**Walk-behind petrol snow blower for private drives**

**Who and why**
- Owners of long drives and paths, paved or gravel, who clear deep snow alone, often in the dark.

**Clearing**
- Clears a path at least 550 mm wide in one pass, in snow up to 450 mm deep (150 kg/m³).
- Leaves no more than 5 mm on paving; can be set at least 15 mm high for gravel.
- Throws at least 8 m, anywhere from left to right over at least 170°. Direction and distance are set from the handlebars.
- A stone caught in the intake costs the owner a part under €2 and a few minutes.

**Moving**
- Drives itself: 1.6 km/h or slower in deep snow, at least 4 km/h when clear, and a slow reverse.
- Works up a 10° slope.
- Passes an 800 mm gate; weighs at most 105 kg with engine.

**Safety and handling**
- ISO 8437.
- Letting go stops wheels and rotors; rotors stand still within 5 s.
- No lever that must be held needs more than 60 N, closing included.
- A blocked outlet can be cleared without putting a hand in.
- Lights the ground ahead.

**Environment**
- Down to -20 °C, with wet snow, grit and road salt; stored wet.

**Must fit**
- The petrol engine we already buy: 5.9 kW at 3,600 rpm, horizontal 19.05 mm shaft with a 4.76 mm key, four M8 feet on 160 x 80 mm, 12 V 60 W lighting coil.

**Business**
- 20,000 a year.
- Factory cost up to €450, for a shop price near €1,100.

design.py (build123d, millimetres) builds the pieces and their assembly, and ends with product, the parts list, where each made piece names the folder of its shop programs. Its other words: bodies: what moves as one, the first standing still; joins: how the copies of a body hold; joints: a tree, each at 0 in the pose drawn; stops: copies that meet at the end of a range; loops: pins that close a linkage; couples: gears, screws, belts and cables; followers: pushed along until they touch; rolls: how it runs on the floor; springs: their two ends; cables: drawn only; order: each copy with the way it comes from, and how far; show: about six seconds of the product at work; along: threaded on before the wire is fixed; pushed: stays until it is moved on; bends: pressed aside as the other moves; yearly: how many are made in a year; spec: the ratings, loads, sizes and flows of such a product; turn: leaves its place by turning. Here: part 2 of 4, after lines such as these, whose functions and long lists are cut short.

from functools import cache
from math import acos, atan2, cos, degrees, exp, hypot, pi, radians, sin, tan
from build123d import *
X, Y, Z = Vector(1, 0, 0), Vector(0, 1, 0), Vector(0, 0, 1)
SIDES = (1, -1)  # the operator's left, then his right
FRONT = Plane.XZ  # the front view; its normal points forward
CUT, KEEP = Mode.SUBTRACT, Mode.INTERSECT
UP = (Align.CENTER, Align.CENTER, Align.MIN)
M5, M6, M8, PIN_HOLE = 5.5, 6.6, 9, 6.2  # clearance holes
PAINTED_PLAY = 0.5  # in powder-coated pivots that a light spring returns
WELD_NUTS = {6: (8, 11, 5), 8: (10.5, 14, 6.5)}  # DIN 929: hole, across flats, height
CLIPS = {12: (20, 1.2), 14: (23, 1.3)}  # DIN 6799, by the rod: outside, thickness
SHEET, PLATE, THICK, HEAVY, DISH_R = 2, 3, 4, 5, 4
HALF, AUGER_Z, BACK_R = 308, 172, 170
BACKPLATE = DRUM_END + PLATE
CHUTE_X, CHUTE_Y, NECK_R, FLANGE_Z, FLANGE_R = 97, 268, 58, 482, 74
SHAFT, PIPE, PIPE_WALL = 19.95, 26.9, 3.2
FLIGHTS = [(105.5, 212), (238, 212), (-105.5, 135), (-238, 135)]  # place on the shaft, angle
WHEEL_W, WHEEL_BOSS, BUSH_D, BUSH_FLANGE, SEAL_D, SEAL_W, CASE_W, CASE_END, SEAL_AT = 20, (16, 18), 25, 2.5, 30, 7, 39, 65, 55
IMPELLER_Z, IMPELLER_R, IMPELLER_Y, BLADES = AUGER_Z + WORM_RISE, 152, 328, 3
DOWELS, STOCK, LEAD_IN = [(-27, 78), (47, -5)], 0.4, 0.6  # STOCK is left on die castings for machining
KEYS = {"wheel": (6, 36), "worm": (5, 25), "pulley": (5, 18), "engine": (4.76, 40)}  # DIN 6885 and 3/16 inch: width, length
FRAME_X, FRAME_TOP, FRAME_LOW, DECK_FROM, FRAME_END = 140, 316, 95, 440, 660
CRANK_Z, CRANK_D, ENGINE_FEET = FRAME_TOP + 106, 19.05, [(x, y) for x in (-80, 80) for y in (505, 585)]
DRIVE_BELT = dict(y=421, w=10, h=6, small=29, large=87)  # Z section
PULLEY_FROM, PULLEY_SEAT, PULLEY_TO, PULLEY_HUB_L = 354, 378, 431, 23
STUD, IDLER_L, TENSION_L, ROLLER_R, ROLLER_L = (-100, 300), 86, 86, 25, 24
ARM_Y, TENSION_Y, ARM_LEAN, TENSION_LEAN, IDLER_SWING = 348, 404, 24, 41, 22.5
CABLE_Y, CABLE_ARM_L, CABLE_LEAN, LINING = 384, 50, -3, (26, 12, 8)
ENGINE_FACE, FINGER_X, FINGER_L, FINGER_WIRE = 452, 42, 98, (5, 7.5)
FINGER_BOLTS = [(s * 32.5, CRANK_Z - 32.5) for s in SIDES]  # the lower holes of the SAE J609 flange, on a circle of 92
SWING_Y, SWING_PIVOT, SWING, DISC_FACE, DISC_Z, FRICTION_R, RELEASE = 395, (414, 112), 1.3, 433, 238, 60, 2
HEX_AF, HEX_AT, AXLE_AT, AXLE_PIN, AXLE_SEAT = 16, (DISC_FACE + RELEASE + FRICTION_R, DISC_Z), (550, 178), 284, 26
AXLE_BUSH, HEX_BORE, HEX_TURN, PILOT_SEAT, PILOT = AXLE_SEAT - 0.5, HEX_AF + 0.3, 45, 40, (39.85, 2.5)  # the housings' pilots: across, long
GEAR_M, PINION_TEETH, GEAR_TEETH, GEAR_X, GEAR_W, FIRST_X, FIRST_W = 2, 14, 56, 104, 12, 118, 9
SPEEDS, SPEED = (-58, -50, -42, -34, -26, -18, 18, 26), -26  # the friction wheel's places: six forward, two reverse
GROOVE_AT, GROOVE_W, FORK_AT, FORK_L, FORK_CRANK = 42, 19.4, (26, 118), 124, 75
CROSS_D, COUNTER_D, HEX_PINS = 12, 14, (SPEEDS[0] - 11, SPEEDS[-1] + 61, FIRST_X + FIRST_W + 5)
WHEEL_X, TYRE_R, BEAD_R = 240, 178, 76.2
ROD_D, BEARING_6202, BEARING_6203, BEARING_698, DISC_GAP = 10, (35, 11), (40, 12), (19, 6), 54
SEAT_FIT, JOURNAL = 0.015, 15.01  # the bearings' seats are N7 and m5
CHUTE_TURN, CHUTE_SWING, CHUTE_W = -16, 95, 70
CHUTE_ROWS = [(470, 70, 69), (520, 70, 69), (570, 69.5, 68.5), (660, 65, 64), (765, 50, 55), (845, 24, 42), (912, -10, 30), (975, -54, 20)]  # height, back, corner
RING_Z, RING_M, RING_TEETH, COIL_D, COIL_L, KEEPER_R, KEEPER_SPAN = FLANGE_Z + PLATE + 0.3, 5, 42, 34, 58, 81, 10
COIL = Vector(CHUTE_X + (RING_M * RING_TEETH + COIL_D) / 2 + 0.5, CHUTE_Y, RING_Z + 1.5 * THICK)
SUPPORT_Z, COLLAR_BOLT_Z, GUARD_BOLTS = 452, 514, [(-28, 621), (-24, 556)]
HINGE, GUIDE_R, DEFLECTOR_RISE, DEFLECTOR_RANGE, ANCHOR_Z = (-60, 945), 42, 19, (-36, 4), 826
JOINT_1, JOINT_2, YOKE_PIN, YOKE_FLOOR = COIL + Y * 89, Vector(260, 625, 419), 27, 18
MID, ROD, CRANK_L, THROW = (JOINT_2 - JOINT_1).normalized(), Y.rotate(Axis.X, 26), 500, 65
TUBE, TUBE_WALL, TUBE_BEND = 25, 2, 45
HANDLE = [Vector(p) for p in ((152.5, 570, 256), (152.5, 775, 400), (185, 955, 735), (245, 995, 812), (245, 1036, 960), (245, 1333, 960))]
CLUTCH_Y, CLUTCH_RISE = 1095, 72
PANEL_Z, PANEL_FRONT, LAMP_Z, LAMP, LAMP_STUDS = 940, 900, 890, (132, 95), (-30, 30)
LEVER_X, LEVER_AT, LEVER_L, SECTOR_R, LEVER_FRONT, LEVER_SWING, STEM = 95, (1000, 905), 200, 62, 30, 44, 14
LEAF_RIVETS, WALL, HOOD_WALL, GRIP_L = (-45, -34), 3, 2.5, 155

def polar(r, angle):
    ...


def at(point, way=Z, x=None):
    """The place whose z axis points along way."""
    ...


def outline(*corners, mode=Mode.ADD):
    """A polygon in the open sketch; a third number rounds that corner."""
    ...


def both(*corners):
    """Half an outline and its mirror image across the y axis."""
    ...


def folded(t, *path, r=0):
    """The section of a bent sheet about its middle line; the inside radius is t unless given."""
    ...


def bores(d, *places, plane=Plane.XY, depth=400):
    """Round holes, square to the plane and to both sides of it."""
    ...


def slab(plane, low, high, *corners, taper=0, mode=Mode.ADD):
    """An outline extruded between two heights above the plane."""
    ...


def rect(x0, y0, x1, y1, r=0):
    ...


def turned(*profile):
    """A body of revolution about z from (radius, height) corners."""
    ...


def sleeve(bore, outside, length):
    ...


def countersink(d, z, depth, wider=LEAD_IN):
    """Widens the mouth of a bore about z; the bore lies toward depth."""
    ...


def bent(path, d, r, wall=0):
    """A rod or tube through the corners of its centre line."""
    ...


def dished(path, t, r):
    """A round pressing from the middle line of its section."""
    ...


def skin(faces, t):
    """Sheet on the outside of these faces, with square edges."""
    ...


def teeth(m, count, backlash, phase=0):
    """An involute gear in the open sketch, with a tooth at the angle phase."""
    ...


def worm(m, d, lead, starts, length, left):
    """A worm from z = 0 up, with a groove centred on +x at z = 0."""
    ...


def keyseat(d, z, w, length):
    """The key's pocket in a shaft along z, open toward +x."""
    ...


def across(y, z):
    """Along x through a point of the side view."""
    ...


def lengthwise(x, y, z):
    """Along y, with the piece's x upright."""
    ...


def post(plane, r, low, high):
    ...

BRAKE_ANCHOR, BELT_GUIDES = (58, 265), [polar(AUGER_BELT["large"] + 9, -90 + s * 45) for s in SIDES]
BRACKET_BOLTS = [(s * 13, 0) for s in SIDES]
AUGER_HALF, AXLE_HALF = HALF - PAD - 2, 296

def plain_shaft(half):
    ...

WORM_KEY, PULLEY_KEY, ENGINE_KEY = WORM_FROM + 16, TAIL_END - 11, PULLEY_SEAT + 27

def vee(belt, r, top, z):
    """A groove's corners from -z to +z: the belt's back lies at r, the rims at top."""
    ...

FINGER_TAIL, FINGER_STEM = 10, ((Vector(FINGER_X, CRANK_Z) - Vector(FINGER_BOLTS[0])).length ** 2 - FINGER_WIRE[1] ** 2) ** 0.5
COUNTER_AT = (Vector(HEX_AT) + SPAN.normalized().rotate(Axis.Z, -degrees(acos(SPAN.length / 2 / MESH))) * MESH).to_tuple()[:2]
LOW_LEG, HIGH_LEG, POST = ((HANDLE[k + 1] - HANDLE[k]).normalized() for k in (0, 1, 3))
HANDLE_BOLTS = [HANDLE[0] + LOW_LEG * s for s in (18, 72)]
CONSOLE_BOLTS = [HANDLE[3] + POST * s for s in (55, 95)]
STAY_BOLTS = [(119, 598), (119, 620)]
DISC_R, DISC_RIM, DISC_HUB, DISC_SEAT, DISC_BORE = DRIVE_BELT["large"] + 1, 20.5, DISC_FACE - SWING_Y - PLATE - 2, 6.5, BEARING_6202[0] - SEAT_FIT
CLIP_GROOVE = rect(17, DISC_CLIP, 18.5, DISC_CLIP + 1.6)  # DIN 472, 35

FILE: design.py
def disc_vee(stock):
    return vee({"w": DRIVE_BELT["w"] - 2 * stock, "h": DRIVE_BELT["h"] - stock}, DRIVE_BELT["large"], DISC_R, DISC_FACE - DRIVE_BELT["y"])

def disc_casting(stock=STOCK):
    """Its finished face lies at z = 0; the face and the groove have stock for turning."""
    with BuildPart() as disc:
        add(turned((11, -stock), (DISC_R, -stock), *disc_vee(stock), (DISC_R, DISC_RIM), (76.5, DISC_RIM), (75.5, 5, 2), (23, 5, 2), (22, DISC_HUB), (17.2, DISC_HUB),
                   (16.6, DISC_SEAT + STOCK), (14.7, DISC_SEAT + STOCK), (14.6, DISC_SEAT - 1), (11.2, DISC_SEAT - 1)))
        for k in range(6):
            slab(Plane.YZ.rotated((0, 0, 60 * k)), 20, 77, *both((2, 4), (1.4, 17)))
    return disc.part


def make_drive_disc():
    with BuildPart() as disc:
        add(disc_casting(0))
        bores(DISC_BORE, plane=Plane.XY.offset(DISC_HUB), depth=DISC_HUB - DISC_SEAT)
        countersink(DISC_BORE, DISC_HUB, -LEAD_IN)
        add(turned(*CLIP_GROOVE), mode=CUT)
    return disc.part


def hexagon(af, low, high, mode=Mode.ADD, plane=Plane.XY):
    slab(plane, low, high, *(polar(af / 2 / cos(pi / 6), 60 * k) for k in range(6)), mode=mode)


HEX_END = [(7, FRAME_X + 13), (JOURNAL / 2, FRAME_X + 12.5), (JOURNAL / 2, FRAME_X)]


def make_hex_shaft():
    with BuildPart() as shaft:
        add(turned((0, FRAME_X + 13), *HEX_END, *((r, -z) for r, z in HEX_END[::-1]), (0, -FRAME_X - 13)))
        hexagon(HEX_AF, -FRAME_X, FRAME_X)
        bores(4, *((0, z) for z in HEX_PINS), plane=Plane.XZ)
    return shaft.part


FRICTION_SCREWS = [polar(17, 120 * k + 30) for k in range(3)]
FRICTION_LINE = [(12.1, SHEET / 2), (33, SHEET / 2), (41, 4), (52, 4)]
FORK_GROOVE = GROOVE_AT - GROOVE_W / 2, GROOVE_AT + GROOVE_W / 2
FRICTION_HUB = [(12, -6), (12, SHEET), (22, SHEET), (22, 10), (13, 10), (13, FORK_GROOVE[0] - 4), (22, FORK_GROOVE[0] - 4), (22, FORK_GROOVE[0]), (13, FORK_GROOVE[0]),
                (13, FORK_GROOVE[1]), (22, FORK_GROOVE[1]), (22, FORK_GROOVE[1] + 4)]


def make_friction_hub():
    with BuildPart() as hub:
        add(turned((0, -6), *FRICTION_HUB, (0, FRICTION_HUB[-1][1])))
        hexagon(HEX_BORE, -10, 60, CUT)
        bores(5, *FRICTION_SCREWS, depth=12)
    return hub.part


def make_friction_plate():
    with BuildPart() as plate:
        add(dished(FRICTION_LINE, SHEET, DISH_R))
        bores(M5, *FRICTION_SCREWS)
    return plate.part


def make_friction_ring():
    return turned((43, -3.3), (52.5, -3.3), (52.5, -6), (FRICTION_R, -6, 3), (FRICTION_R, 6, 3), (52.5, 6), (52.5, 3.3), (43, 3.3))


def bearing_to(a, b):
    return degrees(atan2(b[1] - a[1], b[0] - a[0]))


def make_pinion():
    with BuildPart() as pinion:
        with BuildSketch():
            teeth(GEAR_M, PINION_TEETH, 0.25, phase=bearing_to(HEX_AT, COUNTER_AT) - HEX_TURN)
        extrude(amount=FIRST_W + 0.5)
        Cylinder(11.3, FIRST_W + 9, align=UP)
        hexagon(HEX_AF + 0.1, -1, 40, CUT)
        bores(4, (0, HEX_PINS[2] - FIRST_X), plane=Plane.XZ)
    return pinion.part


def wheel_blank(phase, width):
    """The large gear, lightened by five holes."""
    with BuildSketch() as face:
        teeth(GEAR_M, GEAR_TEETH, 0.25, phase=phase + 180 / GEAR_TEETH)
        with PolarLocations(34, 5):
            Circle(12, mode=CUT)
    extrude(face.sketch, width)


GEAR_BORE = 16  # H7, for an ISO 3547 bush


def make_cluster_gear(bore=GEAR_BORE):
    with BuildPart() as gear:
        wheel_blank(bearing_to(COUNTER_AT, HEX_AT), FIRST_W)
        with BuildSketch():
            teeth(GEAR_M, PINION_TEETH, 0.25, phase=bearing_to(COUNTER_AT, AXLE_AT))
        extrude(amount=GEAR_X - FIRST_X)
        bores(bore)
    return gear.part


AXLE_GEAR_PIN = -6


def make_axle_gear():
    with BuildPart() as gear:
        wheel_blank(bearing_to(AXLE_AT, COUNTER_AT), GEAR_W)
        with Locations((0, 0, AXLE_GEAR_PIN)):
            Cylinder(16, -2 * AXLE_GEAR_PIN)
        bores(20.05)
        bores(6, (0, AXLE_GEAR_PIN), plane=Plane.XZ)
    return gear.part


def make_axle_bush():
    with BuildPart() as bush:
        Cylinder(17.5, BUSH_FLANGE, align=UP)
        hexagon(AXLE_BUSH, 0, 12.5)
        bores(20.05)
    return bush.part


def make_axle():
    with BuildPart() as axle:
        add(plain_shaft(AXLE_HALF))
        bores(6, (0, GEAR_X + AXLE_GEAR_PIN), plane=Plane.XZ)
        bores(PIN_HOLE, *((0, s * AXLE_PIN) for s in SIDES), plane=Plane.XZ)
    return axle.part


SHIFT_Y, SHIFT_T, SHIFT_PIN, FORK_TUBE_FROM, FORK_BEND = FRAME_END + 12, 7, 11, HEX_AT[0] + 51, 15
FORK_PATH = [(FORK_L, 0, HEX_AT[0] + 14), (FORK_L, 0, HEX_AT[0] + 35), (0, 0, HEX_AT[0] + 35), (0, 0, SHIFT_Y + 19)]
FORK_TUBE, FORK_PIN, SPIGOT = (10.4, 16, SHIFT_Y - 0.5 - FORK_TUBE_FROM), SHIFT_Y + SHIFT_PIN, 8.005


def make_shift_fork():
    """A sealed ball bearing on its tip rolls in the friction hub's groove."""
    with BuildPart() as fork:
        add(bent(FORK_PATH, ROD_D, FORK_BEND))
        add(Pos(FORK_PATH[0]) * sleeve(SPIGOT, ROD_D + 2, BEARING_698[1]), mode=CUT)
        bores(4, (0, FORK_PIN), plane=Plane.YZ)
    return fork.part


def make_fork_tube():
    return sleeve(*FORK_TUBE)


def make_shift_crank():
    with BuildPart() as crank:
        slab(Plane.XY, 0, SHIFT_T, (-11, -11, 10), (11, -11, 10), (9, FORK_CRANK + 9, 8), (-9, FORK_CRANK + 9, 8))
        Cylinder(9, 17, align=UP)
        bores(10.1)
        bores(8.2, (0, FORK_CRANK))
        bores(4, (0, SHIFT_PIN), plane=Plane.YZ)
    return crank.part


RIM_JOINT = 19  # from the tyre's middle, outward
INNER_RIM, OUTER_RIM = ([(PIPE / 2 + 0.15, SHEET / 2), (50, SHEET / 2), (BEAD_R - SHEET / 2, well), (BEAD_R - SHEET / 2, depth), (87.5, depth)]
                        for well, depth in ((45, 48 + RIM_JOINT), (13, 48 - RIM_JOINT)))
VALVE, VALVE_D = Plane((62.6, 0, 7), z_dir=(-12, 0, 25.2)), 11.5  # the hole for a TR413 valve


def make_inner_rim():
    return dished(INNER_RIM, SHEET, DISH_R)


def make_outer_rim():
    with BuildPart() as rim:
        add(dished(OUTER_RIM, SHEET, DISH_R))
        bores(VALVE_D, plane=VALVE, depth=3)
    return rim.part


WHEEL_HUB_FROM = FRAME_X + BUSH_FLANGE + 0.5
WHEEL_HUB_L = AXLE_HALF - 2 - WHEEL_HUB_FROM


def make_wheel_hub():
    with BuildPart() as hub:
        add(sleeve(PIPE - 2 * PIPE_WALL, PIPE, WHEEL_HUB_L))
        bores(PIN_HOLE, (0, AXLE_PIN - WHEEL_HUB_FROM), plane=Plane.XZ)
    return hub.part


# ---------------------------------------------------------------- chute

CHUTE = Pos(CHUTE_X, CHUTE_Y, 0) * Rot(0, 0, CHUTE_TURN)
CHUTE_FOOT = RING_Z + 2 * THICK
CHUTE_EDGE = [(-36, CHUTE_FOOT + 0.5), (100, CHUTE_FOOT + 0.5), (100, 900), (-20, 972), (-46, 954.5), (-62, 964, 8), (-124, 962, 10), (-60, 800, 400), (-40, 660, 600)]
GUIDE = (HINGE[0] - GUIDE_R, HINGE[1])
COLLAR_BOLTS = [Vector(polar(1, a)) for a in (0, 90, 180)]


@cache
def chute_form(out):
    """The room inside the chute's inner (0) or outer (SHEET) face."""
    with BuildPart() as form:
        for k, (z, back, corner) in enumerate(CHUTE_ROWS):
            (z0, y0, _), (z1, y1, _) = CHUTE_ROWS[max(k - 1, 0)], CHUTE_ROWS[min(k + 1, len(CHUTE_ROWS) - 1)]
            with BuildSketch(Plane.XY.offset(z)):
                outline(*both((CHUTE_W + out, -160), (CHUTE_W + out, back + out * hypot(1, (y1 - y0) / (z1 - z0)), corner + out)))
        loft()
    return form.part


def make_chute():
    with BuildPart() as chute:
        slab(Plane.YZ, -90, 90, *CHUTE_EDGE)
        add(chute_form(SHEET), mode=KEEP)
        add(chute_form(0), mode=CUT)
        bores(M6, (0, COLLAR_BOLT_Z), *GUARD_BOLTS, plane=Plane.YZ)
        bores(PIN_HOLE, HINGE, GUIDE, plane=Plane.YZ)
        bores(M6, (0, COLLAR_BOLT_Z), plane=FRONT)
    return chute.part


DEFLECTOR_X = CHUTE_W + SHEET + 1
DEFLECTOR_CABLE, DEFLECTOR_SPRING, DEFLECTOR_HOLE = (-68, 2), (40, 0), 8 + PAINTED_PLAY


def make_deflector():
    """About its hinge, with its roof level."""
    side = DEFLECTOR_X + SHEET / 2
    with BuildPart() as deflector:
        with BuildSketch(FRONT.offset(-50)):
            folded(SHEET, *both((side, -70), (side, 30)), r=3)
        extrude(amount=208)
        slab(Plane.YZ, -90, 90, (-150, 35), (-150, 20, 4), (-90, -22, 30), (-36, -58, 15), (16, -44, 10), (16, -14), (34, 12), (34, 35), mode=KEEP)
        slab(Plane.YZ, -DEFLECTOR_X - SHEET, -DEFLECTOR_X, (10, -20), (48, -8, 6), (48, 8, 6), (10, 14))  # the spring's ear
        with BuildSketch(Plane.YZ):
            SlotArc(Edge.make_circle(GUIDE_R, start_angle=180 + DEFLECTOR_RISE - DEFLECTOR_RANGE[1] + 0.35, end_angle=180 + DEFLECTOR_RISE - DEFLECTOR_RANGE[0] - 0.35), DEFLECTOR_HOLE)
        extrude(amount=90, both=True, mode=CUT)
        bores(DEFLECTOR_HOLE, plane=Plane.YZ)
        bores(4, DEFLECTOR_CABLE, DEFLECTOR_SPRING, plane=Plane.YZ)
    return deflector.part


ANCHOR_HOLES = [(-14, -62), (-14, -20)]


def make_cable_anchor():
    # spot welded to the chute's far wall
    with BuildPart() as anchor:
        with BuildSketch(FRONT.offset(12)):
            folded(SHEET, (-SHEET / 2, -24), (-SHEET / 2, 0), (-21, 0))
        extrude(amount=58)
        bores(M6, ANCHOR_HOLES[0])
        bores(4, ANCHOR_HOLES[1])
    return anchor.part


GUARD_X, GUARD_FRONT, GUARD_Z, GUARD_WIRE = CHUTE_W + SHEET + SHEET / 2, -98, GUARD_BOLTS[1][1], (6, 12)
GUARD_PATH = [(-26, GUARD_FRONT + 4, GUARD_Z - 8), (-26, GUARD_FRONT + 4, GUARD_Z + 20), (-26, 40, 690), (26, 40, 690), (26, GUARD_FRONT + 4, GUARD_Z + 20), (26, GUARD_FRONT + 4, GUARD_Z - 8)]


def make_guard_band():
    # lies level
    with BuildPart() as band:
        with BuildSketch(Plane.XY.offset(GUARD_Z)):
            folded(SHEET, *both((GUARD_X, -18), (GUARD_X, -56), (38, GUARD_FRONT)))
        extrude(amount=10, both=True)
        for s in SIDES:
            slab(Plane.YZ, s * (GUARD_X - 1), s * (GUARD_X + 1), (-33, GUARD_Z - 10), (-15, GUARD_Z - 10, 4), (-20, 630, 7), (-37, 630, 7))
        bores(M6, *GUARD_BOLTS, plane=Plane.YZ)
    return band.part


def make_guard_wire():
    return bent(GUARD_PATH, *GUARD_WIRE)


KEEPER_TURNS = (30, 150, 270)  # three keepers hold the ring under the flange
KEEPER_BOLTS = [polar(KEEPER_R, s * KEEPER_SPAN) for s in SIDES]
RING_HOLES = [polar(KEEPER_R, a + s * KEEPER_SPAN) for a in KEEPER_TURNS for s in SIDES]
RING_R, KEEPER_Z, EAR_Y = KEEPER_R + 8, FLANGE_Z - 0.3, COIL_L / 2 + 0.5
# the cross pins of both universal joints, from the crank forward
MID_PIN = MID.cross(X).normalized()
COIL_PIN = Y.cross(MID_PIN).normalized()
COIL_AT = Plane(COIL - Y * COIL_L / 2, x_dir=COIL_PIN, z_dir=Y)

COIL_GAP = pi * RING_M * bearing_to((0, 0), COIL_AT.to_local_coords(COIL_AT.origin - X).to_tuple()) / 360 - COIL_L / 2
RING_PHASE = degrees((COIL_GAP % (pi * RING_M)) / (RING_M * RING_TEETH / 2)) - CHUTE_TURN


def ring_moulding():
    """It slides on the neck's flange, and carries the gear and the chute."""
    with BuildPart() as ring:
        add(turned((CHUTE_W - 4.1, 0), (CHUTE_W, 0), (CHUTE_W - 0.4, 40), (CHUTE_W - 3.7, 40)))
        add(turned((NECK_R, 0), (RING_R, 0), (RING_R - 0.1, THICK), (NECK_R + 0.1, THICK)))
        for x, y in RING_HOLES:
            add(Pos(x, y, 0) * turned((0, 0), (6.5, 0), (6.3, KEEPER_Z - RING_Z), (0, KEEPER_Z - RING_Z)))
        bores(M6, *RING_HOLES)
    return ring.part


def make_chute_gear():
    with BuildPart() as gear:
        with BuildSketch():
            teeth(RING_M, RING_TEETH, 1.6, phase=RING_PHASE)
            for s in SIDES:  # the lugs that stop it at the worm's bracket
                with Locations(Rot(0, 0, s * CHUTE_SWING)):
                    outline((85, s * (EAR_Y + HEAVY)), (114, s * (EAR_Y + HEAVY), 1), (111, s * 46, 3), (80, s * 58))
        extrude(amount=THICK)
        bores(2 * CHUTE_W + 1)
        bores(M6, *RING_HOLES)
    return gear.part


def make_chute_ring():
    return ring_moulding() - [post(Plane(Z * (COLLAR_BOLT_Z - RING_Z), z_dir=way), M6 / 2, NECK_R, CHUTE_W + 1) for way in COLLAR_BOLTS]


def make_keeper():
    with BuildPart() as keeper:
        slab(Plane.XY, -PLATE, 0, *rect(56, -24, KEEPER_R + 9, 24, 5))
        bores(2 * NECK_R + 15)
        bores(M6, *KEEPER_BOLTS)
    return keeper.part


def make_worm_bracket():
    ear, axis = EAR_Y + HEAVY / 2, COIL.Z - SUPPORT_Z
    with BuildPart() as bracket:
        with BuildSketch(Plane.YZ):
            folded(HEAVY, *both((ear, axis + 14), (ear, HEAVY / 2)), r=1.5 * HEAVY)
        extrude(amount=24, both=True)
        slab(FRONT, -40, 40, *both((24, 0), (24, 18, 10), (13.5, 29, 10), (13.5, axis + 14, 13)), mode=KEEP)
        bores(ROD_D + 0.3, (0, axis), plane=FRONT)
        bores(M6, *BRACKET_BOLTS)
    return bracket.part


def make_chute_worm():
    with BuildPart() as screw:
        add(worm(RING_M, COIL_D, pi * RING_M, 1, COIL_L, left=False))
        bores(10.1)
        bores(4, (0, COIL_PIN_AT), plane=Plane.YZ)
    return screw.part


COIL_PIN_AT = pi * RING_M
COIL_SHAFT = (-7, (JOINT_1 - COIL_AT.origin).length - YOKE_FLOOR)
COIL_PINS = (COIL_PIN_AT, COIL_SHAFT[1] + YOKE_FLOOR - YOKE_PIN)


def make_worm_shaft():
    with BuildPart() as shaft:
        add(post(Plane.XY, ROD_D / 2, *COIL_SHAFT))
        bores(4, *((0, z) for z in COIL_PINS), plane=Plane.YZ)
    return shaft.part


MID_L, MID_STAY = (JOINT_2 - JOINT_1).length, 43
LINK_SHAFT = [(5, YOKE_FLOOR), (5, 38), (7, 38), (8, 39), (8, MID_L - 51), (7, MID_L - 50), (5, MID_L - 50), (5, MID_L - YOKE_FLOOR)]


def make_link_shaft():
    with BuildPart() as shaft:
        add(turned((0, YOKE_FLOOR), *LINK_SHAFT, (0, MID_L - YOKE_FLOOR)))
        bores(4, (0, YOKE_PIN), (0, MID_L - YOKE_PIN), plane=Plane.YZ)
    return shaft.part


GRIP_PIN, CRANK_BEND = CRANK_L + 30, 25  # wide bends for the C45 rod
CRANK_PATH = [(0, 0, YOKE_FLOOR), (0, 0, CRANK_L), (THROW, 0, CRANK_L), (THROW, 0, GRIP_PIN + 130)]


def make_crank():
    with BuildPart() as crank:
        add(bent(CRANK_PATH, ROD_D, CRANK_BEND))
        bores(4, (0, YOKE_PIN), plane=Plane.YZ, depth=6)
        bores(4, (0, GRIP_PIN), plane=Plane.YZ.offset(THROW), depth=6)
    return crank.part


def make_crank_grip():
    """A shell that runs on six ribs."""
    with BuildPart() as grip:
        add(turned((11.2, 0), (14, 0), (13, 119, 5), (5.3, 119), (5.3, 116), (10.1, 116, 2)))
        for k in range(6):
            with BuildSketch(Plane.XY.rotated((0, 0, 60 * k))):
                outline(*rect(6.4, -0.6, 12, 0.6))
            with BuildSketch(Plane.XY.rotated((0, 0, 60 * k)).offset(117)):
                outline(*rect(5.3, -1.7, 11, 1.7))
            loft(ruled=True)
    return grip.part


EYE_D = 12
LINK_EYE = Plane(JOINT_2 - MID * (MID_STAY + 0.5), x_dir=MID.cross(Z), z_dir=MID)  # its y points down
STAY_SIDE = ROD.cross(HIGH_LEG).normalized()
CRANK_EYE = Plane(JOINT_2 + ROD * 338, x_dir=-STAY_SIDE, z_dir=ROD)  # its y points up, x to the handle
CRANK_STAY_BOLTS = [HANDLE[1] + HIGH_LEG * s for s in (288, 322)]


def make_link_stay():
    """Stands on the frame and leans square to the link shaft."""
    foot = Plane((LINK_EYE.origin.X, LINK_EYE.origin.Y, FRAME_TOP), x_dir=LINK_EYE.x_dir, z_dir=Z)
    rise, lean = LINK_EYE.origin.Z - FRAME_TOP, MID.Z / hypot(MID.X, MID.Y)
    heel = (rise - PLATE / 2) * lean + PLATE / 2 * hypot(1, lean)
    bolts = [foot.to_local_coords(Vector(x, y, FRAME_TOP)).to_tuple()[:2] for x, y in STAY_BOLTS]
    with BuildPart() as stay:
        with BuildSketch(Plane(foot.from_local_coords((-157, 0, 0)), x_dir=foot.y_dir, z_dir=foot.x_dir)):
            folded(PLATE, (bolts[1][1] + 12, PLATE / 2), (heel, PLATE / 2), (heel - 20 * lean, PLATE / 2 + 20))
        extrude(amount=34)
        slab(LINK_EYE, 0, PLATE, (-157, 106), (-123, 106), (-112, 76, 20), (22, 8, 12), (6, -22, 12), (-157, 62, 15))
        bores(EYE_D, plane=LINK_EYE, depth=5)
        bores(M6, *bolts, plane=foot, depth=5)
    return stay.part


def make_crank_stay():
    bolts = [CRANK_EYE.to_local_coords(p) for p in CRANK_STAY_BOLTS]
    foot, low, high = bolts[0].X - TUBE / 2, bolts[0].Y - 10, bolts[1].Y + 10
    with BuildPart() as stay:
        with BuildSketch(FRONT.offset(-high)):
            folded(PLATE, (foot - 12, PLATE / 2), (foot - PLATE / 2, PLATE / 2), (foot - PLATE / 2, bolts[1].Z + 12))
        extrude(amount=high - low)
        slab(Plane.XY, 0, PLATE, (foot - 10, high), (foot - 10, low), (34, low, 6), (12, -19, 11), (-20, -12, 11), (22, high, 14))
        bores(EYE_D)
        bores(M6, *((p.Y, p.Z) for p in bolts), plane=Plane.YZ)
    return stay.part


# ---------------------------------------------------------------- handles and console

GRIP_X, GRIP_Z = HANDLE[5].X, HANDLE[5].Z
HANDLE_SLEEVE = (M8, 12, TUBE)
HANDLE_HOLES = [*((p, X, HANDLE_SLEEVE[1] + 0.1) for p in HANDLE_BOLTS), *((p, X, M6) for p in CONSOLE_BOLTS), (Vector(GRIP_X, CLUTCH_Y, GRIP_Z), X, PIN_HOLE)]
STAY_HOLES = [(p, STAY_SIDE, M6) for p in CRANK_STAY_BOLTS]


def handle(holes):
    with BuildPart() as tube:
        add(bent(HANDLE, TUBE, TUBE_BEND, TUBE_WALL))
        for point, way, d in holes:
            bores(d, plane=Plane(point, z_dir=way), depth=15)
    return tube.part


def make_left_handle():
    return handle(HANDLE_HOLES + STAY_HOLES)


def make_right_handle():
    return handle(HANDLE_HOLES).mirror(Plane.YZ)


def make_handle_sleeve():
    """Takes the bolt's pull, so that the tube isn't crushed."""
    return sleeve(*HANDLE_SLEEVE)


LUG_AT, LUG_REACH, LUG_T, LUG_TURN, LUG_LEAN = HANDLE[1] + HIGH_LEG * 150, 60, 6, 70, 7


def make_cable_lug():
    """Turned to the rear and aimed at the lever, so that the wire runs straight and free behind the handle"""
    with BuildPart() as lug:
        slab(Plane.XY, -LUG_T / 2, LUG_T / 2, (4, -11), (4, 11), (LUG_REACH + 11, 11, 9), (LUG_REACH + 11, -11, 9))
        bores(TUBE + 0.1, (LUG_T / 2 * tan(radians(LUG_LEAN)) + 0.05, 0))
        bores(M8, (LUG_REACH, 0))
    return lug.part


def make_grip():
    ribs = [c for z in range(24, 140, 16) for c in ((17.5, z), (16.5, z + 1.5), (17.5, z + 3))]
    return turned((TUBE / 2 - 0.75, 0), (19, 0), (19, 5), (17.5, 8), *ribs, (17.5, GRIP_L + 5, 6), (0, GRIP_L + 5), (0, GRIP_L), (TUBE / 2 - 0.75, GRIP_L))


CLUTCH_IN, CLUTCH_WEB, CLUTCH_CABLE, CLUTCH_POST, CLUTCH_HOLE = TUBE / 2 + 0.5, 28, (-10, 34), (-10, 14), 194


def clutch_room(out):
    with BuildPart() as room:
        slab(FRONT, -230, 40, *both((CLUTCH_IN + out, -30), (CLUTCH_IN + out, CLUTCH_WEB + out, 8 + out)))
    return room.part


def make_clutch_lever():
    """About its pivot, pressed down on the grip: y along the grip."""
    nose = (TUBE / 2 - CLUTCH_WEB * cos(radians(CLUTCH_RISE))) / sin(radians(CLUTCH_RISE))
    with BuildPart() as side:
        slab(Plane.YZ, -20, 20, (nose, 35), (nose, 19), (-19, 19, 4), (-19, -2, 5), (0, -14, 10), (16, -4, 8), (30, 11.5, 12), (204, 11.5, 6), (209, 19), (209, 35))
    faces = [g for f in clutch_room(0).faces() if abs(f.normal_at().Y) < 0.5 and f.normal_at().Z > -0.5 for g in (f & side.part).faces()]
    with BuildPart() as lever:
        add(skin(faces, SHEET))
        bores(PIN_HOLE, plane=Plane.YZ)
        bores(6, (0, CLUTCH_HOLE))
    return lever.part


def make_cable_ear():
    """On the lever's inner wall; the wire's Z hook nears dead centre as the lever closes, which eases the hand."""
    with BuildPart() as ear:
        slab(Plane.XY, -SHEET / 2, SHEET / 2, (-17, 8, 4), (18, 8, 3), (18, 19, 3), (-4, 41, 6), (-17, 41, 6))
        bores(4, CLUTCH_CABLE, CLUTCH_POST)
    return ear.part


POST_NECK = 4.5


def make_spring_post():
    """Its knurled shank is clinched in a sheet, and a lever's return spring hooks round its neck"""
    low, high = POST_NECK - 1, POST_NECK + 1
    return turned((0, -SHEET), (2.02, -SHEET), (2.02, 0), (3.5, 0), (3.5, low), (1.5, low), (1.5, high), (3.5, high), (3.5, high + 1.5), (0, high + 1.5))


def lever_lean(x):
    """How far forward a console lever leans for this place of the friction wheel."""
    return LEVER_FRONT - LEVER_SWING * (x - SPEEDS[0]) / (SPEEDS[-1] - SPEEDS[0])


def stem_edge(lean, height):
    """Where the edge of a leaning lever's stem passes that height above its pivot."""
    return LEVER_AT[0] - height * tan(radians(lean)) - (STEM if lean > 0 else -STEM) / 2 / cos(radians(lean))


# the panel
PANEL_X, PANEL_END, PANEL_EYE, LEVER_SCREWS = GRIP_X - TUBE / 2, 1044, (1052, 852), [(-26, -36), (-26, 30)]
PANEL_SLOT = [stem_edge(lean, PANEL_Z - LEVER_AT[1]) for lean in (LEVER_FRONT, LEVER_FRONT - LEVER_SWING)]


def make_panel():
    side, top = PANEL_X - PLATE / 2, PANEL_Z - PLATE / 2
    with BuildPart() as panel:
        with BuildSketch(FRONT.offset(-PANEL_END)):
            folded(PLATE, *both((side, 850), (side, top)))
        extrude(amount=PANEL_END - 1000)
        with BuildSketch(Plane.YZ):
            folded(PLATE, (PANEL_FRONT + PLATE / 2, LAMP_Z - 30), (PANEL_FRONT + PLATE / 2, top), (PANEL_FRONT + 12, top))
        extrude(amount=55, both=True)
        slab(Plane.XY, PANEL_Z - PLATE, PANEL_Z, *both((55, PANEL_FRONT + 10), (125, 930), (PANEL_X - 12, 1000), (PANEL_X - 12, 1010)))
        for s in SIDES:
            slab(Plane.XY, 930, 950, *rect(s * LEVER_X - 3, PANEL_SLOT[0], s * LEVER_X + 3, PANEL_SLOT[1]), mode=CUT)
            slab(Plane.YZ, s * (PANEL_X - PLATE), s * PANEL_X, (1028, 851), (1028, 859), (1059, 859, 5), (1059, 845, 5), (1038, 845, 8))
        bores(4, PANEL_EYE, plane=Plane.YZ)  # these ears carry the posts of the clutch levers' springs
        bores(M6, *((p.Y, p.Z) for p in CONSOLE_BOLTS), plane=Plane.YZ)
        bores(M6, *((x, LAMP_Z) for x in LAMP_STUDS), plane=FRONT, depth=1000)
        bores(M6, *((s * LEVER_X + x, LEVER_AT[0] + y) for s in SIDES for x, y in LEVER_SCREWS), depth=1000)
    return panel.part


LEVER_GAP, LEAF_Z, LEVER_CABLE = 10.4, -70, (0, 36)  # from the lever's middle plane and pivot


def make_lever_bracket():
    web, top = -LEVER_GAP - PLATE / 2, PANEL_Z - 1.5 * PLATE - LEVER_AT[1]
    with BuildPart() as bracket:
        with BuildSketch(FRONT.offset(-44)):
            folded(PLATE, (web - 24, top), (web, top), (web, LEAF_Z - PLATE / 2), (9, LEAF_Z - PLATE / 2))
        extrude(amount=97)
        slab(Plane.YZ, -20, 20, *rect(-27, -90, 22, LEAF_Z + 12, 4), mode=CUT)
        slab(Plane.YZ, -20, 20, *rect(32, -55, 60, -26, 4), mode=CUT)  # room for the ball stud's nut
        bores(8.4, plane=Plane.YZ)
        bores(M6, *LEVER_SCREWS)
        bores(4.3, *((1, y) for y in LEAF_RIVETS), plane=Plane.XY.offset(LEAF_Z), depth=5)
        bores(M6, (1, LEVER_CABLE[1]), plane=Plane.XY.offset(LEAF_Z), depth=5)
    return bracket.part


LEVER_ARM, THROW_EYE, NOTCH_R, NOTCH, LEAF, KNOB_DEPTH = polar(61, -33), polar(41, -33), 4.1, 0.6, 0.8, 60


def make_lever():
    """Upright in the side view, with a notch for each speed and barbs for the knob."""
    barbs = [c for y in (LEVER_L - 45, LEVER_L - 25) for c in ((5, y), (6, y), (5, y + 10))]
    stem = both((STEM / 2, 20, 10), (STEM / 2, 60), (5, LEVER_L - KNOB_DEPTH), *barbs, (5, LEVER_L, 3))
    with BuildPart() as lever:
        with BuildSketch():
            Circle(SECTOR_R)
            outline((0, 0), polar(120, -127), polar(120, -69), mode=KEEP)
            outline(polar(SECTOR_R, -69), (24, -30, 8), (LEVER_ARM[0] + 4, LEVER_ARM[1] - 15, 9), (LEVER_ARM[0] + 15, LEVER_ARM[1] + 3, 9), *stem, (-16, 6, 10), polar(SECTOR_R, -127))
            with Locations(*(polar(SECTOR_R + NOTCH_R - NOTCH, -90 - lever_lean(x)) for x in SPEEDS)):
                Circle(NOTCH_R, mode=CUT)
        extrude(amount=THICK / 2, both=True)
        bores(8.2, (0, 0), LEVER_ARM)
        bores(4, THROW_EYE)
    return lever.part


def make_detent_leaf():
    """As fitted, its nose in a notch."""
    middle, apex = LEAF_Z + LEAF / 2, NOTCH - SECTOR_R - LEAF / 2 + 4.5 * LEAF * (2 ** 0.5 - 1)
    with BuildPart() as leaf:
        with BuildSketch(Plane.YZ.offset(1)):
            folded(LEAF, (-52, middle), (middle - apex, middle), (0, apex), (6, apex - 6), r=4 * LEAF)
        extrude(amount=8, both=True)
        bores(4.1, *((1, y) for y in LEAF_RIVETS))
    return leaf.part


def make_knob():
    with BuildPart() as knob:
        add(turned((0, 0), (7.5, 0), (15.5, 62, 60), (13, 84, 7), (0, 84)))
        slab(Plane.XY, 0, KNOB_DEPTH, *rect(-4.7, -1.8, 4.7, 1.8), mode=CUT)
    return knob.part


CONSOLE_Z, CONSOLE_X = 822, GRIP_X + TUBE / 2 + WALL
NOSE_PLAN, WING_PLAN, CONSOLE_DRAFT = [(92, 843), (116, 880), (136, 1092)], [(70, 850), (CONSOLE_X + 1.4, 980), (CONSOLE_X + 1.4, 1064)], 0.6


def drafted(half, top, lean, inset):
    """A block on half a plan, whose front faces lean back."""
    with BuildPart() as block:
        with BuildSketch(Plane.XY.offset(CONSOLE_Z - 10)):
            outline(*both(*half))
            if inset:
                offset(amount=-inset, kind=Kind.INTERSECTION)
        extrude(amount=top - CONSOLE_Z + 10, taper=CONSOLE_DRAFT)
        draft(block.faces().filter_by(lambda f: f.normal_at().Y < -0.3), Plane.XY.offset(CONSOLE_Z - 10), lean)
    add(block.part)


@cache
def console_form(inset):
    """The console's outside (0) or the room in it (WALL): two wings, a nose and two humps."""
    with BuildPart() as wings:
        drafted(WING_PLAN, 1000, 5, inset)
        fillet(wings.edges().filter_by(lambda e: abs(e.tangent_at().Z) > 0.9 and abs(e.center().X) > 200), 20 - inset)
        slab(FRONT, -1100, -800, *both((280, 800), (280, 951 - inset), (214 - inset / 3, 957 - inset, 50 + inset), (176 - inset / 3, 986 - inset, 40 - inset)), mode=KEEP)
        roof = Shell(wings.faces().filter_by(lambda f: f.normal_at().Z > 0.5))
        fillet([e for e in roof.edges() if abs(e.tangent_at().Y) < 0.999 or abs(e.center().X) > 250], 8 - inset)
    with BuildPart() as form:
        drafted(NOSE_PLAN, 999 - inset, 5, inset)
        fillet(form.edges().filter_by(lambda e: abs(e.tangent_at().Z) > 0.9), 20 - inset)
        fillet(form.edges().group_by(Axis.Z)[-1], 15 - inset)
        add(wings.part)
        for s in SIDES:
            add(Pos(s * (LEVER_X - 8), 988, 912) * split(Solid.make_sphere(100 - inset), Plane.XY.offset(72 - inset), mode=Mode.PRIVATE))
    return form.part


CONSOLE_EDGE = [(780, 760), (780, CONSOLE_Z), (875, CONSOLE_Z, 100), (1145, 870), (1145, 760)]
LAMP_WINDOW = rect(-LAMP[0] / 2 - 2, LAMP_Z - LAMP[1] / 2 - 2, LAMP[0] / 2 + 2, LAMP_Z + LAMP[1] / 2 + 2, 12)


def console_moulding():
    with BuildPart() as console:
        add(console_form(0))
        add(console_form(WALL), mode=CUT)
        slab(Plane.YZ, -280, 280, *CONSOLE_EDGE, mode=CUT)
        slab(FRONT, -870, -800, *LAMP_WINDOW, mode=CUT)
        for s in SIDES:
            slab(Plane.XY, 970, 1020, *rect(s * LEVER_X - 4, 918, s * LEVER_X + 4, 1036, 3), mode=CUT)
            slab(Plane.XY, 830, 970, (s * 214, 1042), (s * 280, 1042), (s * 280, 1080), (s * 214, 1080), taper=1, mode=CUT)
            slab(Plane.XY, 935, 970, (s * 229, 1012, 6), (s * (CONSOLE_X - WALL), 1012, 6), (s * (CONSOLE_X - WALL), 1050), (s * 229, 1050), mode=CUT)
    return console.part


def make_console():
    with BuildPart() as console:
        add(console_moulding())
        for s in SIDES:
            bores(M6, *((p.Y, p.Z) for p in CONSOLE_BOLTS), plane=Plane.YZ.offset(s * CONSOLE_X), depth=8)
    return console.part


# the speed lever and the throw lever are the same stamping
SPEED_LEVER, THROW_LEVER = (Pos(s * LEVER_X, 0, 0) * across(*LEVER_AT) * Rot(0, 0, lever_lean(x)) for s, x in ((-1, SPEED), (1, SPEEDS[1])))
FORK = lengthwise(FORK_AT[0], 0, FORK_AT[1]) * Rot(0, 0, 90 - degrees(acos((SPEED + GROOVE_AT - FORK_AT[0]) / FORK_L)))
# the speed lever's rod runs between two ball joints
BALL_STUDS = [SPEED_LEVER * Pos(*LEVER_ARM, THICK / 2), FORK * Pos(0, FORK_CRANK, SHIFT_Y + SHIFT_T)]
TOP_BALL, LOW_BALL = ((place * Pos(0, 0, 13)).position for place in BALL_STUDS)
KNEE, SHIFT_ROD = LOW_BALL + Z * 70, (8, 20)
SHIFT_WAY = (KNEE - TOP_BALL).normalized()
SHIFT_PATH = [TOP_BALL + SHIFT_WAY * 16, KNEE, LOW_BALL + Z * 16]


def make_shift_rod():
    return bent(SHIFT_PATH, *SHIFT_ROD)


# ---------------------------------------------------------------- bought parts

HEADS = {6: (10, 4, 5.2), 8: (13, 5.3, 6.8)}  # across flats, head, nut


@cache
def make_bolt(d, length):
    with BuildPart() as bolt:
        add(turned((0, -length), (d / 2 - 0.6, -length), (d / 2, 0.6 - length), (d / 2, 0), (0, 0)))
        hexagon(HEADS[d][0], 0, HEADS[d][1])
    return bolt.part


@cache
def make_button(d, length):
    with BuildPart() as screw:
        add(turned((0, -length), (d / 2 - 0.6, -length), (d / 2, 0.6 - length), (d / 2, 0), (0.875 * d, 0), (0.85 * d, 0.2 * d), (0.38 * d, 0.55 * d), (0, 0.55 * d)))
        hexagon(d / 2 + 1, 0.2 * d, d, CUT)
    return screw.part


@cache
def make_nut(d, lock=True):
    af, _, height = HEADS[d]
    with BuildPart() as nut:
        hexagon(af, 0, height)
        if lock:
            Cylinder(0.44 * af, height + 0.3 * d, align=UP)
        bores(d)
    return nut.part


@cache
def make_weld_nut(d):
    hole, af, height = WELD_NUTS[d]
    with BuildPart() as nut:
        hexagon(af, 0, height)
        Cylinder(hole / 2 - 0.05, 0.8)
        bores(d)
    return nut.part


def make_key(w, length):
    with BuildPart() as key:
        with BuildSketch():
            SlotOverall(length, w)
        extrude(amount=w)
    return key.part


def make_pin(d, length):
    return turned(*rect(0.3 * d, -length / 2, d / 2, length / 2))


def make_clip(rod):
    outside, t = CLIPS[rod]
    with BuildPart() as clip:
        add(sleeve(rod - 2, outside, t))
        slab(Plane.XY, 0, 2, (0, 1.7 - rod / 2), (13, 1 - rod / 2), (13, rod / 2 - 1), (0, rod / 2 - 1.7), mode=CUT)
    return clip.part


def make_rod_bush():
    """Split, with a barb behind the sheet."""
    r = EYE_D / 2 - 0.03
    with BuildPart() as bush:
        add(turned((5.1, -2.2), (r - 0.2, -2.2), (r + 0.5, -0.5), (r + 0.5, -0.1), (r, -0.1), (r, PLATE), (7.8, PLATE), (7.8, PLATE + 1), (5.1, PLATE + 1)))
        slab(Plane.XY, -5, 5, *rect(0, -1.6, 10, 1.6), mode=CUT)
    return bush.part


def make_tube_plug():
    # its ribs, 22 across when free, are drawn as they lie folded in the tube
    ribs = [c for z in (3, 6, 9) for c in ((9.8, z), (10.54, z), (10.54, z + 0.8), (9.8, z + 1.5))]
    return turned((0, -3), (TUBE / 2, -3, 2), (TUBE / 2, 0), (9.8, 0), *ribs, (9.8, 11), (8.5, 11), (8.5, -1.5), (0, -1.5))

def make_tool_clip():
    with BuildPart() as clip:
        with BuildSketch(Plane.YZ):
            folded(0.8, *both((13, 34), (9, 28), (12.6, 19), (8, 8), (8, 0.4)), r=1.2)
        extrude(amount=7, both=True)
        bores(M6, depth=2)
    return clip.part


def make_shoulder_screw(shoulder, tail=10):
    with BuildPart() as screw:
        add(turned((0, -tail), (3, -tail), (3, 0), (4, 0), (4, shoulder), (7, shoulder), (7, shoulder + 2.5), (5.5, shoulder + 4), (0, shoulder + 4)))
        hexagon(4, shoulder + 1, shoulder + 5, CUT)
    return screw.part


def make_shear_bolt():
    """Necked where the hub meets the shaft: a flight breaks free at 23 to 28 N m."""
    with BuildPart() as bolt:
        add(make_bolt(6, 40))
        for s in SIDES:
            add(Pos(0, 0, (s * (PIPE - 2 * PIPE_WALL) - PIPE - 1.5) / 2) * sleeve(2.5, 7, 1.5), mode=CUT)
    return bolt.part


def make_lynch_ring():
    """About the axle, snapped down round the hub."""
    centre = Pos(0, -3, 4.5) * SlotOverall(42, PIPE + 3.1, rotation=90).wire()
    with BuildPart() as ring:
        with BuildSketch(Plane(centre @ 0, z_dir=centre % 0)):
            Circle(1.5)
        sweep(path=centre)
    return ring.part


def make_lynch_pin():
    with BuildPart() as pin:
        add(post(FRONT, 3, -PIPE / 2, 27))
        slab(Plane.XY, -5, 3, *rect(-5, PIPE / 2, 5, PIPE / 2 + 9, 1))
        slab(Plane.XY, 3, 7, *rect(-5, PIPE / 2 + 6.2, 5, PIPE / 2 + 9, 1))
    return pin.part


def make_cable_eye():
    """Crimped on a clutch cable's end."""
    with BuildPart() as eye:
        slab(Plane.YZ, -1.5, 1.5, *rect(-4.5, -4.5, 4.5, 6, 4))
        add(post(Plane.XY, 2.5, 4, 16))
        bores(4.5, plane=Plane.YZ)
    return eye.part


def make_circlip():
    with BuildPart() as clip:
        add(sleeve(30.4, 37, 1.5))
        slab(Plane.XY, 0, 2, *rect(0, -4, 20, 4), mode=CUT)
    return clip.part


def make_cable_adjuster():
    """A hollow screw that the cable's sheath butts in."""
    with BuildPart() as screw:
        add(turned((0, -34), (4.5, -34), (4.5, -22), (4, -22), (4, 18), (0, 18)))
        hexagon(10, -28, -22)
        bores(4.4)
    return screw.part


def make_ball_stud():
    with BuildPart() as stud:
        add(turned((0, -16.5), (4, -16.5), (4, 0), (3, 3), (3, 13), (0, 13)))
        hexagon(11, 0, 3)
        with Locations((0, 0, 13)):
            Sphere(6.5)
    return stud.part


def make_ball_socket():
    with BuildPart() as socket:
        Sphere(10)
        add(post(Plane.YZ, 6.5, 5, 30))
        Sphere(6.55, mode=CUT)
        add(turned((0, 0), (16, -10), (0, -12)), mode=CUT)
        bores(8, plane=Plane.YZ.offset(30), depth=17)
    return socket.part


def make_yoke():
    with BuildPart() as yoke:
        slab(Plane.YZ, -10, 10, *both((4.5, -4.5, 4.4), (4.5, 16)))
        Box(14, 12, 28, mode=CUT)
        add(turned((0, 14), (10.5, 14), (10.5, 36), (5, 36), (5, YOKE_FLOOR), (0, YOKE_FLOOR)))
        bores(5.1, plane=Plane.YZ)
        bores(4, (0, YOKE_PIN), plane=Plane.YZ)
    return yoke.part


def make_cross():
    with BuildPart() as cross:
        Cylinder(2.5, 20, rotation=(0, 90, 0))
        Cylinder(2.5, 20, rotation=(90, 0, 0))
        slab(Plane.XY, -3, 3, (6.9, 3), (3, 6.9), (-3, 6.9), (-6.9, 3), (-6.9, -3), (-3, -6.9), (3, -6.9), (6.9, -3))
    return cross.part


def make_tyre():
    wall = [(BEAD_R - 0.6, 47), (88, 47), (94, 55), (104, 61), (120, 63.5), (138, 62.5), (152, 57), (162, 46), (167, 30), (169, 12), (160, 12), (150, 48), (110, 55), (90, 38), (BEAD_R - 0.6, 36)]
    outside, inside = wall[:10], wall[10:]
    flip = lambda half: [(r, -z) for r, z in half[::-1]]
    lugs = [[(164, 2), (TYRE_R, 3), (TYRE_R - 2, 30), (163, 32)], [(160, 36), (TYRE_R - 3, 37), (TYRE_R - 12, 57), (148, 64), (140, 59), (153, 50)]]
    with BuildPart() as lug:
        for s, shift in ((1, 0), (-1, 7.5)):
            for corners, turn in zip(lugs, (0, 7.5)):
                slab(Plane.XZ.rotated((0, 0, shift + turn)), -8, 8, *((r, s * z) for r, z in corners))
    return turned(*outside, *flip(outside), *flip(inside), *inside) + PolarLocations(0, 24) * lug.part


def make_valve():
    return turned((0, -5), (8, -5), (8, -1), (5.75, -1), (5.75, 1), (7, 1.5), (4, 16), (4, 22), (5, 22), (5, 32), (0, 32))


def make_engine():
    """Crankcase, cylinder, valve cover and starter."""
    cylinder = Plane((0, 590, CRANK_Z), x_dir=Y, z_dir=X.rotate(Axis.Y, -25))
    with BuildPart() as engine:
        slab(Plane.XY, FRAME_TOP, FRAME_TOP + 18, *rect(-93, 475, 93, 615, 10))
        slab(FRONT, -645, -ENGINE_FACE, *both((66, FRAME_TOP + 10), (93, 400, 60), (90, 530, 40)))
        slab(cylinder, 0, 215, *rect(-38, -32, 38, 32, 10))
        add([cylinder.location * Pos(-52, -46, z) * Solid.make_box(104, 92, 3) for z in range(105, 200, 12)])
        slab(cylinder, 215, 268, (-48, -30, 14), (0, -46, 20), (48, -30, 14), (40, 40, 14), (-40, 40, 14), taper=8)
        add(post(Plane((-150, 0, 505), z_dir=Y), 38, 470, 590))
        for s in SIDES:
            hexagon(8, 0, 4, plane=Plane((-150 - s * 11, 470, 505 + s * 28), z_dir=-Y))
        slab(FRONT, -570, -500, *rect(-150, 475, -80, 515))
        add(post(Plane((72, 466, FRAME_TOP)), 11, 22, 50))
        bores(8, *ENGINE_FEET, plane=Plane.XY.offset(FRAME_TOP), depth=17)
        bores(8, *FINGER_BOLTS, plane=FRONT.offset(-ENGINE_FACE), depth=19)
        bores(25.1, (0, CRANK_Z), plane=FRONT.offset(-ENGINE_FACE), depth=60)
        bores(32, (0, CRANK_Z), plane=FRONT.offset(-490), depth=5.1)
    return engine.part


def make_engine_cowl():
    """Fuel tank, muffler shroud, fan housing, recoil starter and starter switch."""
    with BuildPart() as cowl:
        slab(Plane.XY, 478, 716, *rect(112, 485, 266, 752, 20))
        fillet(cowl.edges().group_by(Axis.Z)[-1], 12)
        slab(Plane.XY, 679, 680.5, *rect(100, 480, 270, 760), mode=CUT)  # the seam under the shroud's lid
        slab(Plane.XY, 679, 680.5, *rect(113, 486, 265, 751, 19))
        slab(FRONT, -486, -480, *rect(124, 517, 232, 597, 14), taper=30)
        hexagon(10, 0, 5, plane=Plane((207, 485, 493), z_dir=-Y))
        for y in (675, 722):
            add(at((266, y, 631), X) * turned((0, 0), (5, 0), (4, 2.5), (0, 2.5)))
        slab(Plane.XY, 470, 668, *rect(108, 492, 260, 700), mode=CUT)
        slab(Plane.YZ, 100, 280, (660, 470), (760, 470), (760, 520), mode=CUT)
        slab(Plane.XY, 600, 668, *rect(112, 500, 240, 700))
        slab(Plane.YZ, 255, 270, (522, 495, 8), (640, 495, 20), (640, 560), (656, 565), (656, 666, 25), (586, 666, 25), (580, 608, 12), (522, 608, 8), mode=CUT)
        slab(Plane.YZ, 255, 270, *rect(630, 535, 656, 547), mode=CUT)
        bores(40, (540, 650), plane=Plane.YZ.offset(266), depth=8)
        with BuildPart(mode=Mode.PRIVATE) as tank:
            slab(Plane.YZ, -168, 104, (515, 560), (490, 655), (498, 722), (700, 722), (708, 655), (690, 560))
            fillet(tank.edges(), 16)
        add(tank.part)
        slab(Plane.YZ, -90, 104, (449, 475), (451.5, 475), (451.5, 532), (530, 532), (530, 590), (449, 560))
        slab(Plane.XY, 653, 657, *rect(-182, 482, 116, 714, 22))
        add(post(Plane((0, 0, CRANK_Z + 4), z_dir=Y), 106, 645, 705))
        slab(FRONT, -700, -645, *rect(-90, 480, 114, 600))
        add(lengthwise(0, 705, CRANK_Z) * turned((0, 0), (88, 0), (80, 32, 10), (0, 32)))
        add(lengthwise(-182, 482, 586) * turned((0, 0), (33, 0, 6), (33, 70), (0, 70)))
        slab(FRONT, -572, -568, *rect(120, 710, 137, 740, 7))
        bores(8, (128.5, 731), plane=FRONT.offset(-570), depth=5)
        with BuildSketch(FRONT.offset(-475)):
            with Locations(*((x, z + 12.2 * k) for x, z, rows in ((157, 613, 5), (204, 613, 5), (155, 540, 4), (199, 540, 4)) for k in range(rows))):
                SlotOverall(36, 7)
        extrude(amount=-18, mode=CUT)
    return cowl.part


def make_fuel_cap():
    with BuildPart() as cap:
        add(turned((0, 0), (24, 0), (23, 26, 4), (0, 26)))
        bores(6, *(polar(25, 30 * k) for k in range(12)))
    return cap.part


def make_crankshaft():
    """The 3/4 inch keyed power take-off."""
    with BuildPart() as shaft:
        add(turned((0, PULLEY_SEAT + 1), (CRANK_D / 2, PULLEY_SEAT + 1), (CRANK_D / 2, PULLEY_TO), (12.5, PULLEY_TO), (12.5, 485), (15.9, 485), (15.9, 495), (12.5, 495), (12.5, 510), (0, 510)))
        bores(8, plane=Plane.XY.offset(PULLEY_SEAT), depth=22)
        keyseat(CRANK_D, ENGINE_KEY, *KEYS["engine"])
    return shaft.part


def make_lamp():
    with BuildPart() as lamp:
        slab(Plane.XY, 0, 55, *rect(-LAMP[0] / 2, -LAMP[1] / 2, LAMP[0] / 2, LAMP[1] / 2, 10))
        slab(Plane.XY, 55, 25, *rect(4 - LAMP[0] / 2, 4 - LAMP[1] / 2, LAMP[0] / 2 - 4, LAMP[1] / 2 - 4, 28), taper=40, mode=CUT)
        add(turned((0, 20), (6, 20), (6, 48, 5), (0, 48)))
        with Locations(*((x, 0, -7) for x in LAMP_STUDS)):
            Cylinder(3, 14)
    return lamp.part


def make_lens():
    with BuildPart() as lens:
        slab(Plane.XY, 55, 61, *rect(-LAMP[0] / 2, -LAMP[1] / 2, LAMP[0] / 2, LAMP[1] / 2, 10), taper=20)
        with BuildSketch(FRONT):
            with Locations(*((x, 62) for x in range(-56, 57, 7))):
                Circle(2)
        extrude(amount=38, both=True, mode=CUT)
    return lens.part


# ---------------------------------------------------------------- places

def through(places, grip):
    """For bolts at these places, their nuts behind so much grip."""
    return [place * Pos(0, 0, -grip) * Rot(180, 0, 0) for place in places]


def either(x, places):
    """On both sides, pointing outward: x from the middle, at (y, z)."""
    return [at((s * x, y, z), X * s, Y) for s in SIDES for y, z in places]


def stretch(spring, *eyes):
    """Copies of a spring, each between two eyes."""
    return [at((Vector(a) + Vector(b)) / 2, Vector(b) - Vector(a)) * Pos(0, 0, -spring.bounding_box().max.Z / 2) * spring for a, b in eyes]


AUGER, AXLE, HEX = across(0, AUGER_Z), across(*AXLE_AT), across(*HEX_AT) * Rot(0, 0, HEX_TURN)
FAN, ENGINE, DISC = (lengthwise(0, 0, z) for z in (IMPELLER_Z, CRANK_Z, DISC_Z))
ROTOR = FAN * Pos(0, 0, IMPELLER_Y) * Rot(0, 180, 0)
HUBS = [AUGER * Pos(0, 0, x) * Rot(0, 0, a) * Rot(0, 180 * (x < 0), 0) for x, a in FLIGHTS]
WHEELS = [AXLE * Rot(0, 90 - 90 * s, 0) for s in SIDES]
RIMS = [w * Pos(0, 0, WHEEL_X + RIM_JOINT) * Rot(0, 0, -85) for w in WHEELS]
FRICTION = HEX * Pos(0, 0, SPEED)
DEFLECTOR = CHUTE * Pos(0, *HINGE) * Rot(-DEFLECTOR_RISE, 0, 0)
CRANK, LINK = at(JOINT_2, ROD, X), at(JOINT_1, MID, MID_PIN)
YOKES = [at(JOINT_1, -Y, COIL_PIN), LINK, at(JOINT_2, -MID, MID_PIN), CRANK]
LEVER_MOUNTS = [Pos(s * LEVER_X, *LEVER_AT) for s in (-1, 1)]
LEVER_PIVOTS = [place * at((0, 0, 0), X, Y) for place in LEVER_MOUNTS]
CLUTCHES = [Pos(s * GRIP_X, CLUTCH_Y, GRIP_Z) * Rot(CLUTCH_RISE, 0, 0) for s in SIDES]
SHEATH_END = CHUTE * Pos(-CHUTE_W - SHEET + ANCHOR_HOLES[0][0], ANCHOR_HOLES[0][1], ANCHOR_Z)
EARS = [lever * Pos(-s * (CLUTCH_IN + 1.5 * SHEET), 0, 0) * across(0, 0) for s, lever in zip(SIDES, CLUTCHES)]
POSTS = [p for s, lever in zip(SIDES, CLUTCHES) for p in (lever * at((-s * (CLUTCH_IN + 2 * SHEET), *CLUTCH_POST), X * -s), at((s * (PANEL_X - PLATE), *PANEL_EYE), X * -s))]
ARMS = [FRONT.location * Pos(*STUD, -y) * Rot(0, 0, -lean) for lean, y in ((ARM_LEAN, ARM_Y), (TENSION_LEAN, TENSION_Y))]
ROLLERS = [arm * at((0, length, -THICK), -Z) for arm, length in zip(ARMS, (IDLER_L, TENSION_L))]
CABLE_ARM = FRONT.location * Pos(*STUD, -CABLE_Y) * Rot(0, 0, -CABLE_LEAN)
FINGERS = [FRONT.location * Pos(*p, -ENGINE_FACE) * Rot(0, 0, bearing_to(p, (s * FINGER_X, CRANK_Z)) - bearing_to((0, 0), (FINGER_WIRE[1], FINGER_STEM))) for s, p in zip(SIDES, FINGER_BOLTS)]
GUIDES = [at((x, BACKPLATE, IMPELLER_Z + z), Y) for x, z in BELT_GUIDES]
DISC_END, FORK_ROLLER = DISC * Pos(0, 0, DISC_FACE - DISC_SEAT), FORK * Pos(FORK_PATH[0])
KEEPERS = [CHUTE * Rot(0, 0, a) * Pos(0, 0, KEEPER_Z) for a in KEEPER_TURNS]
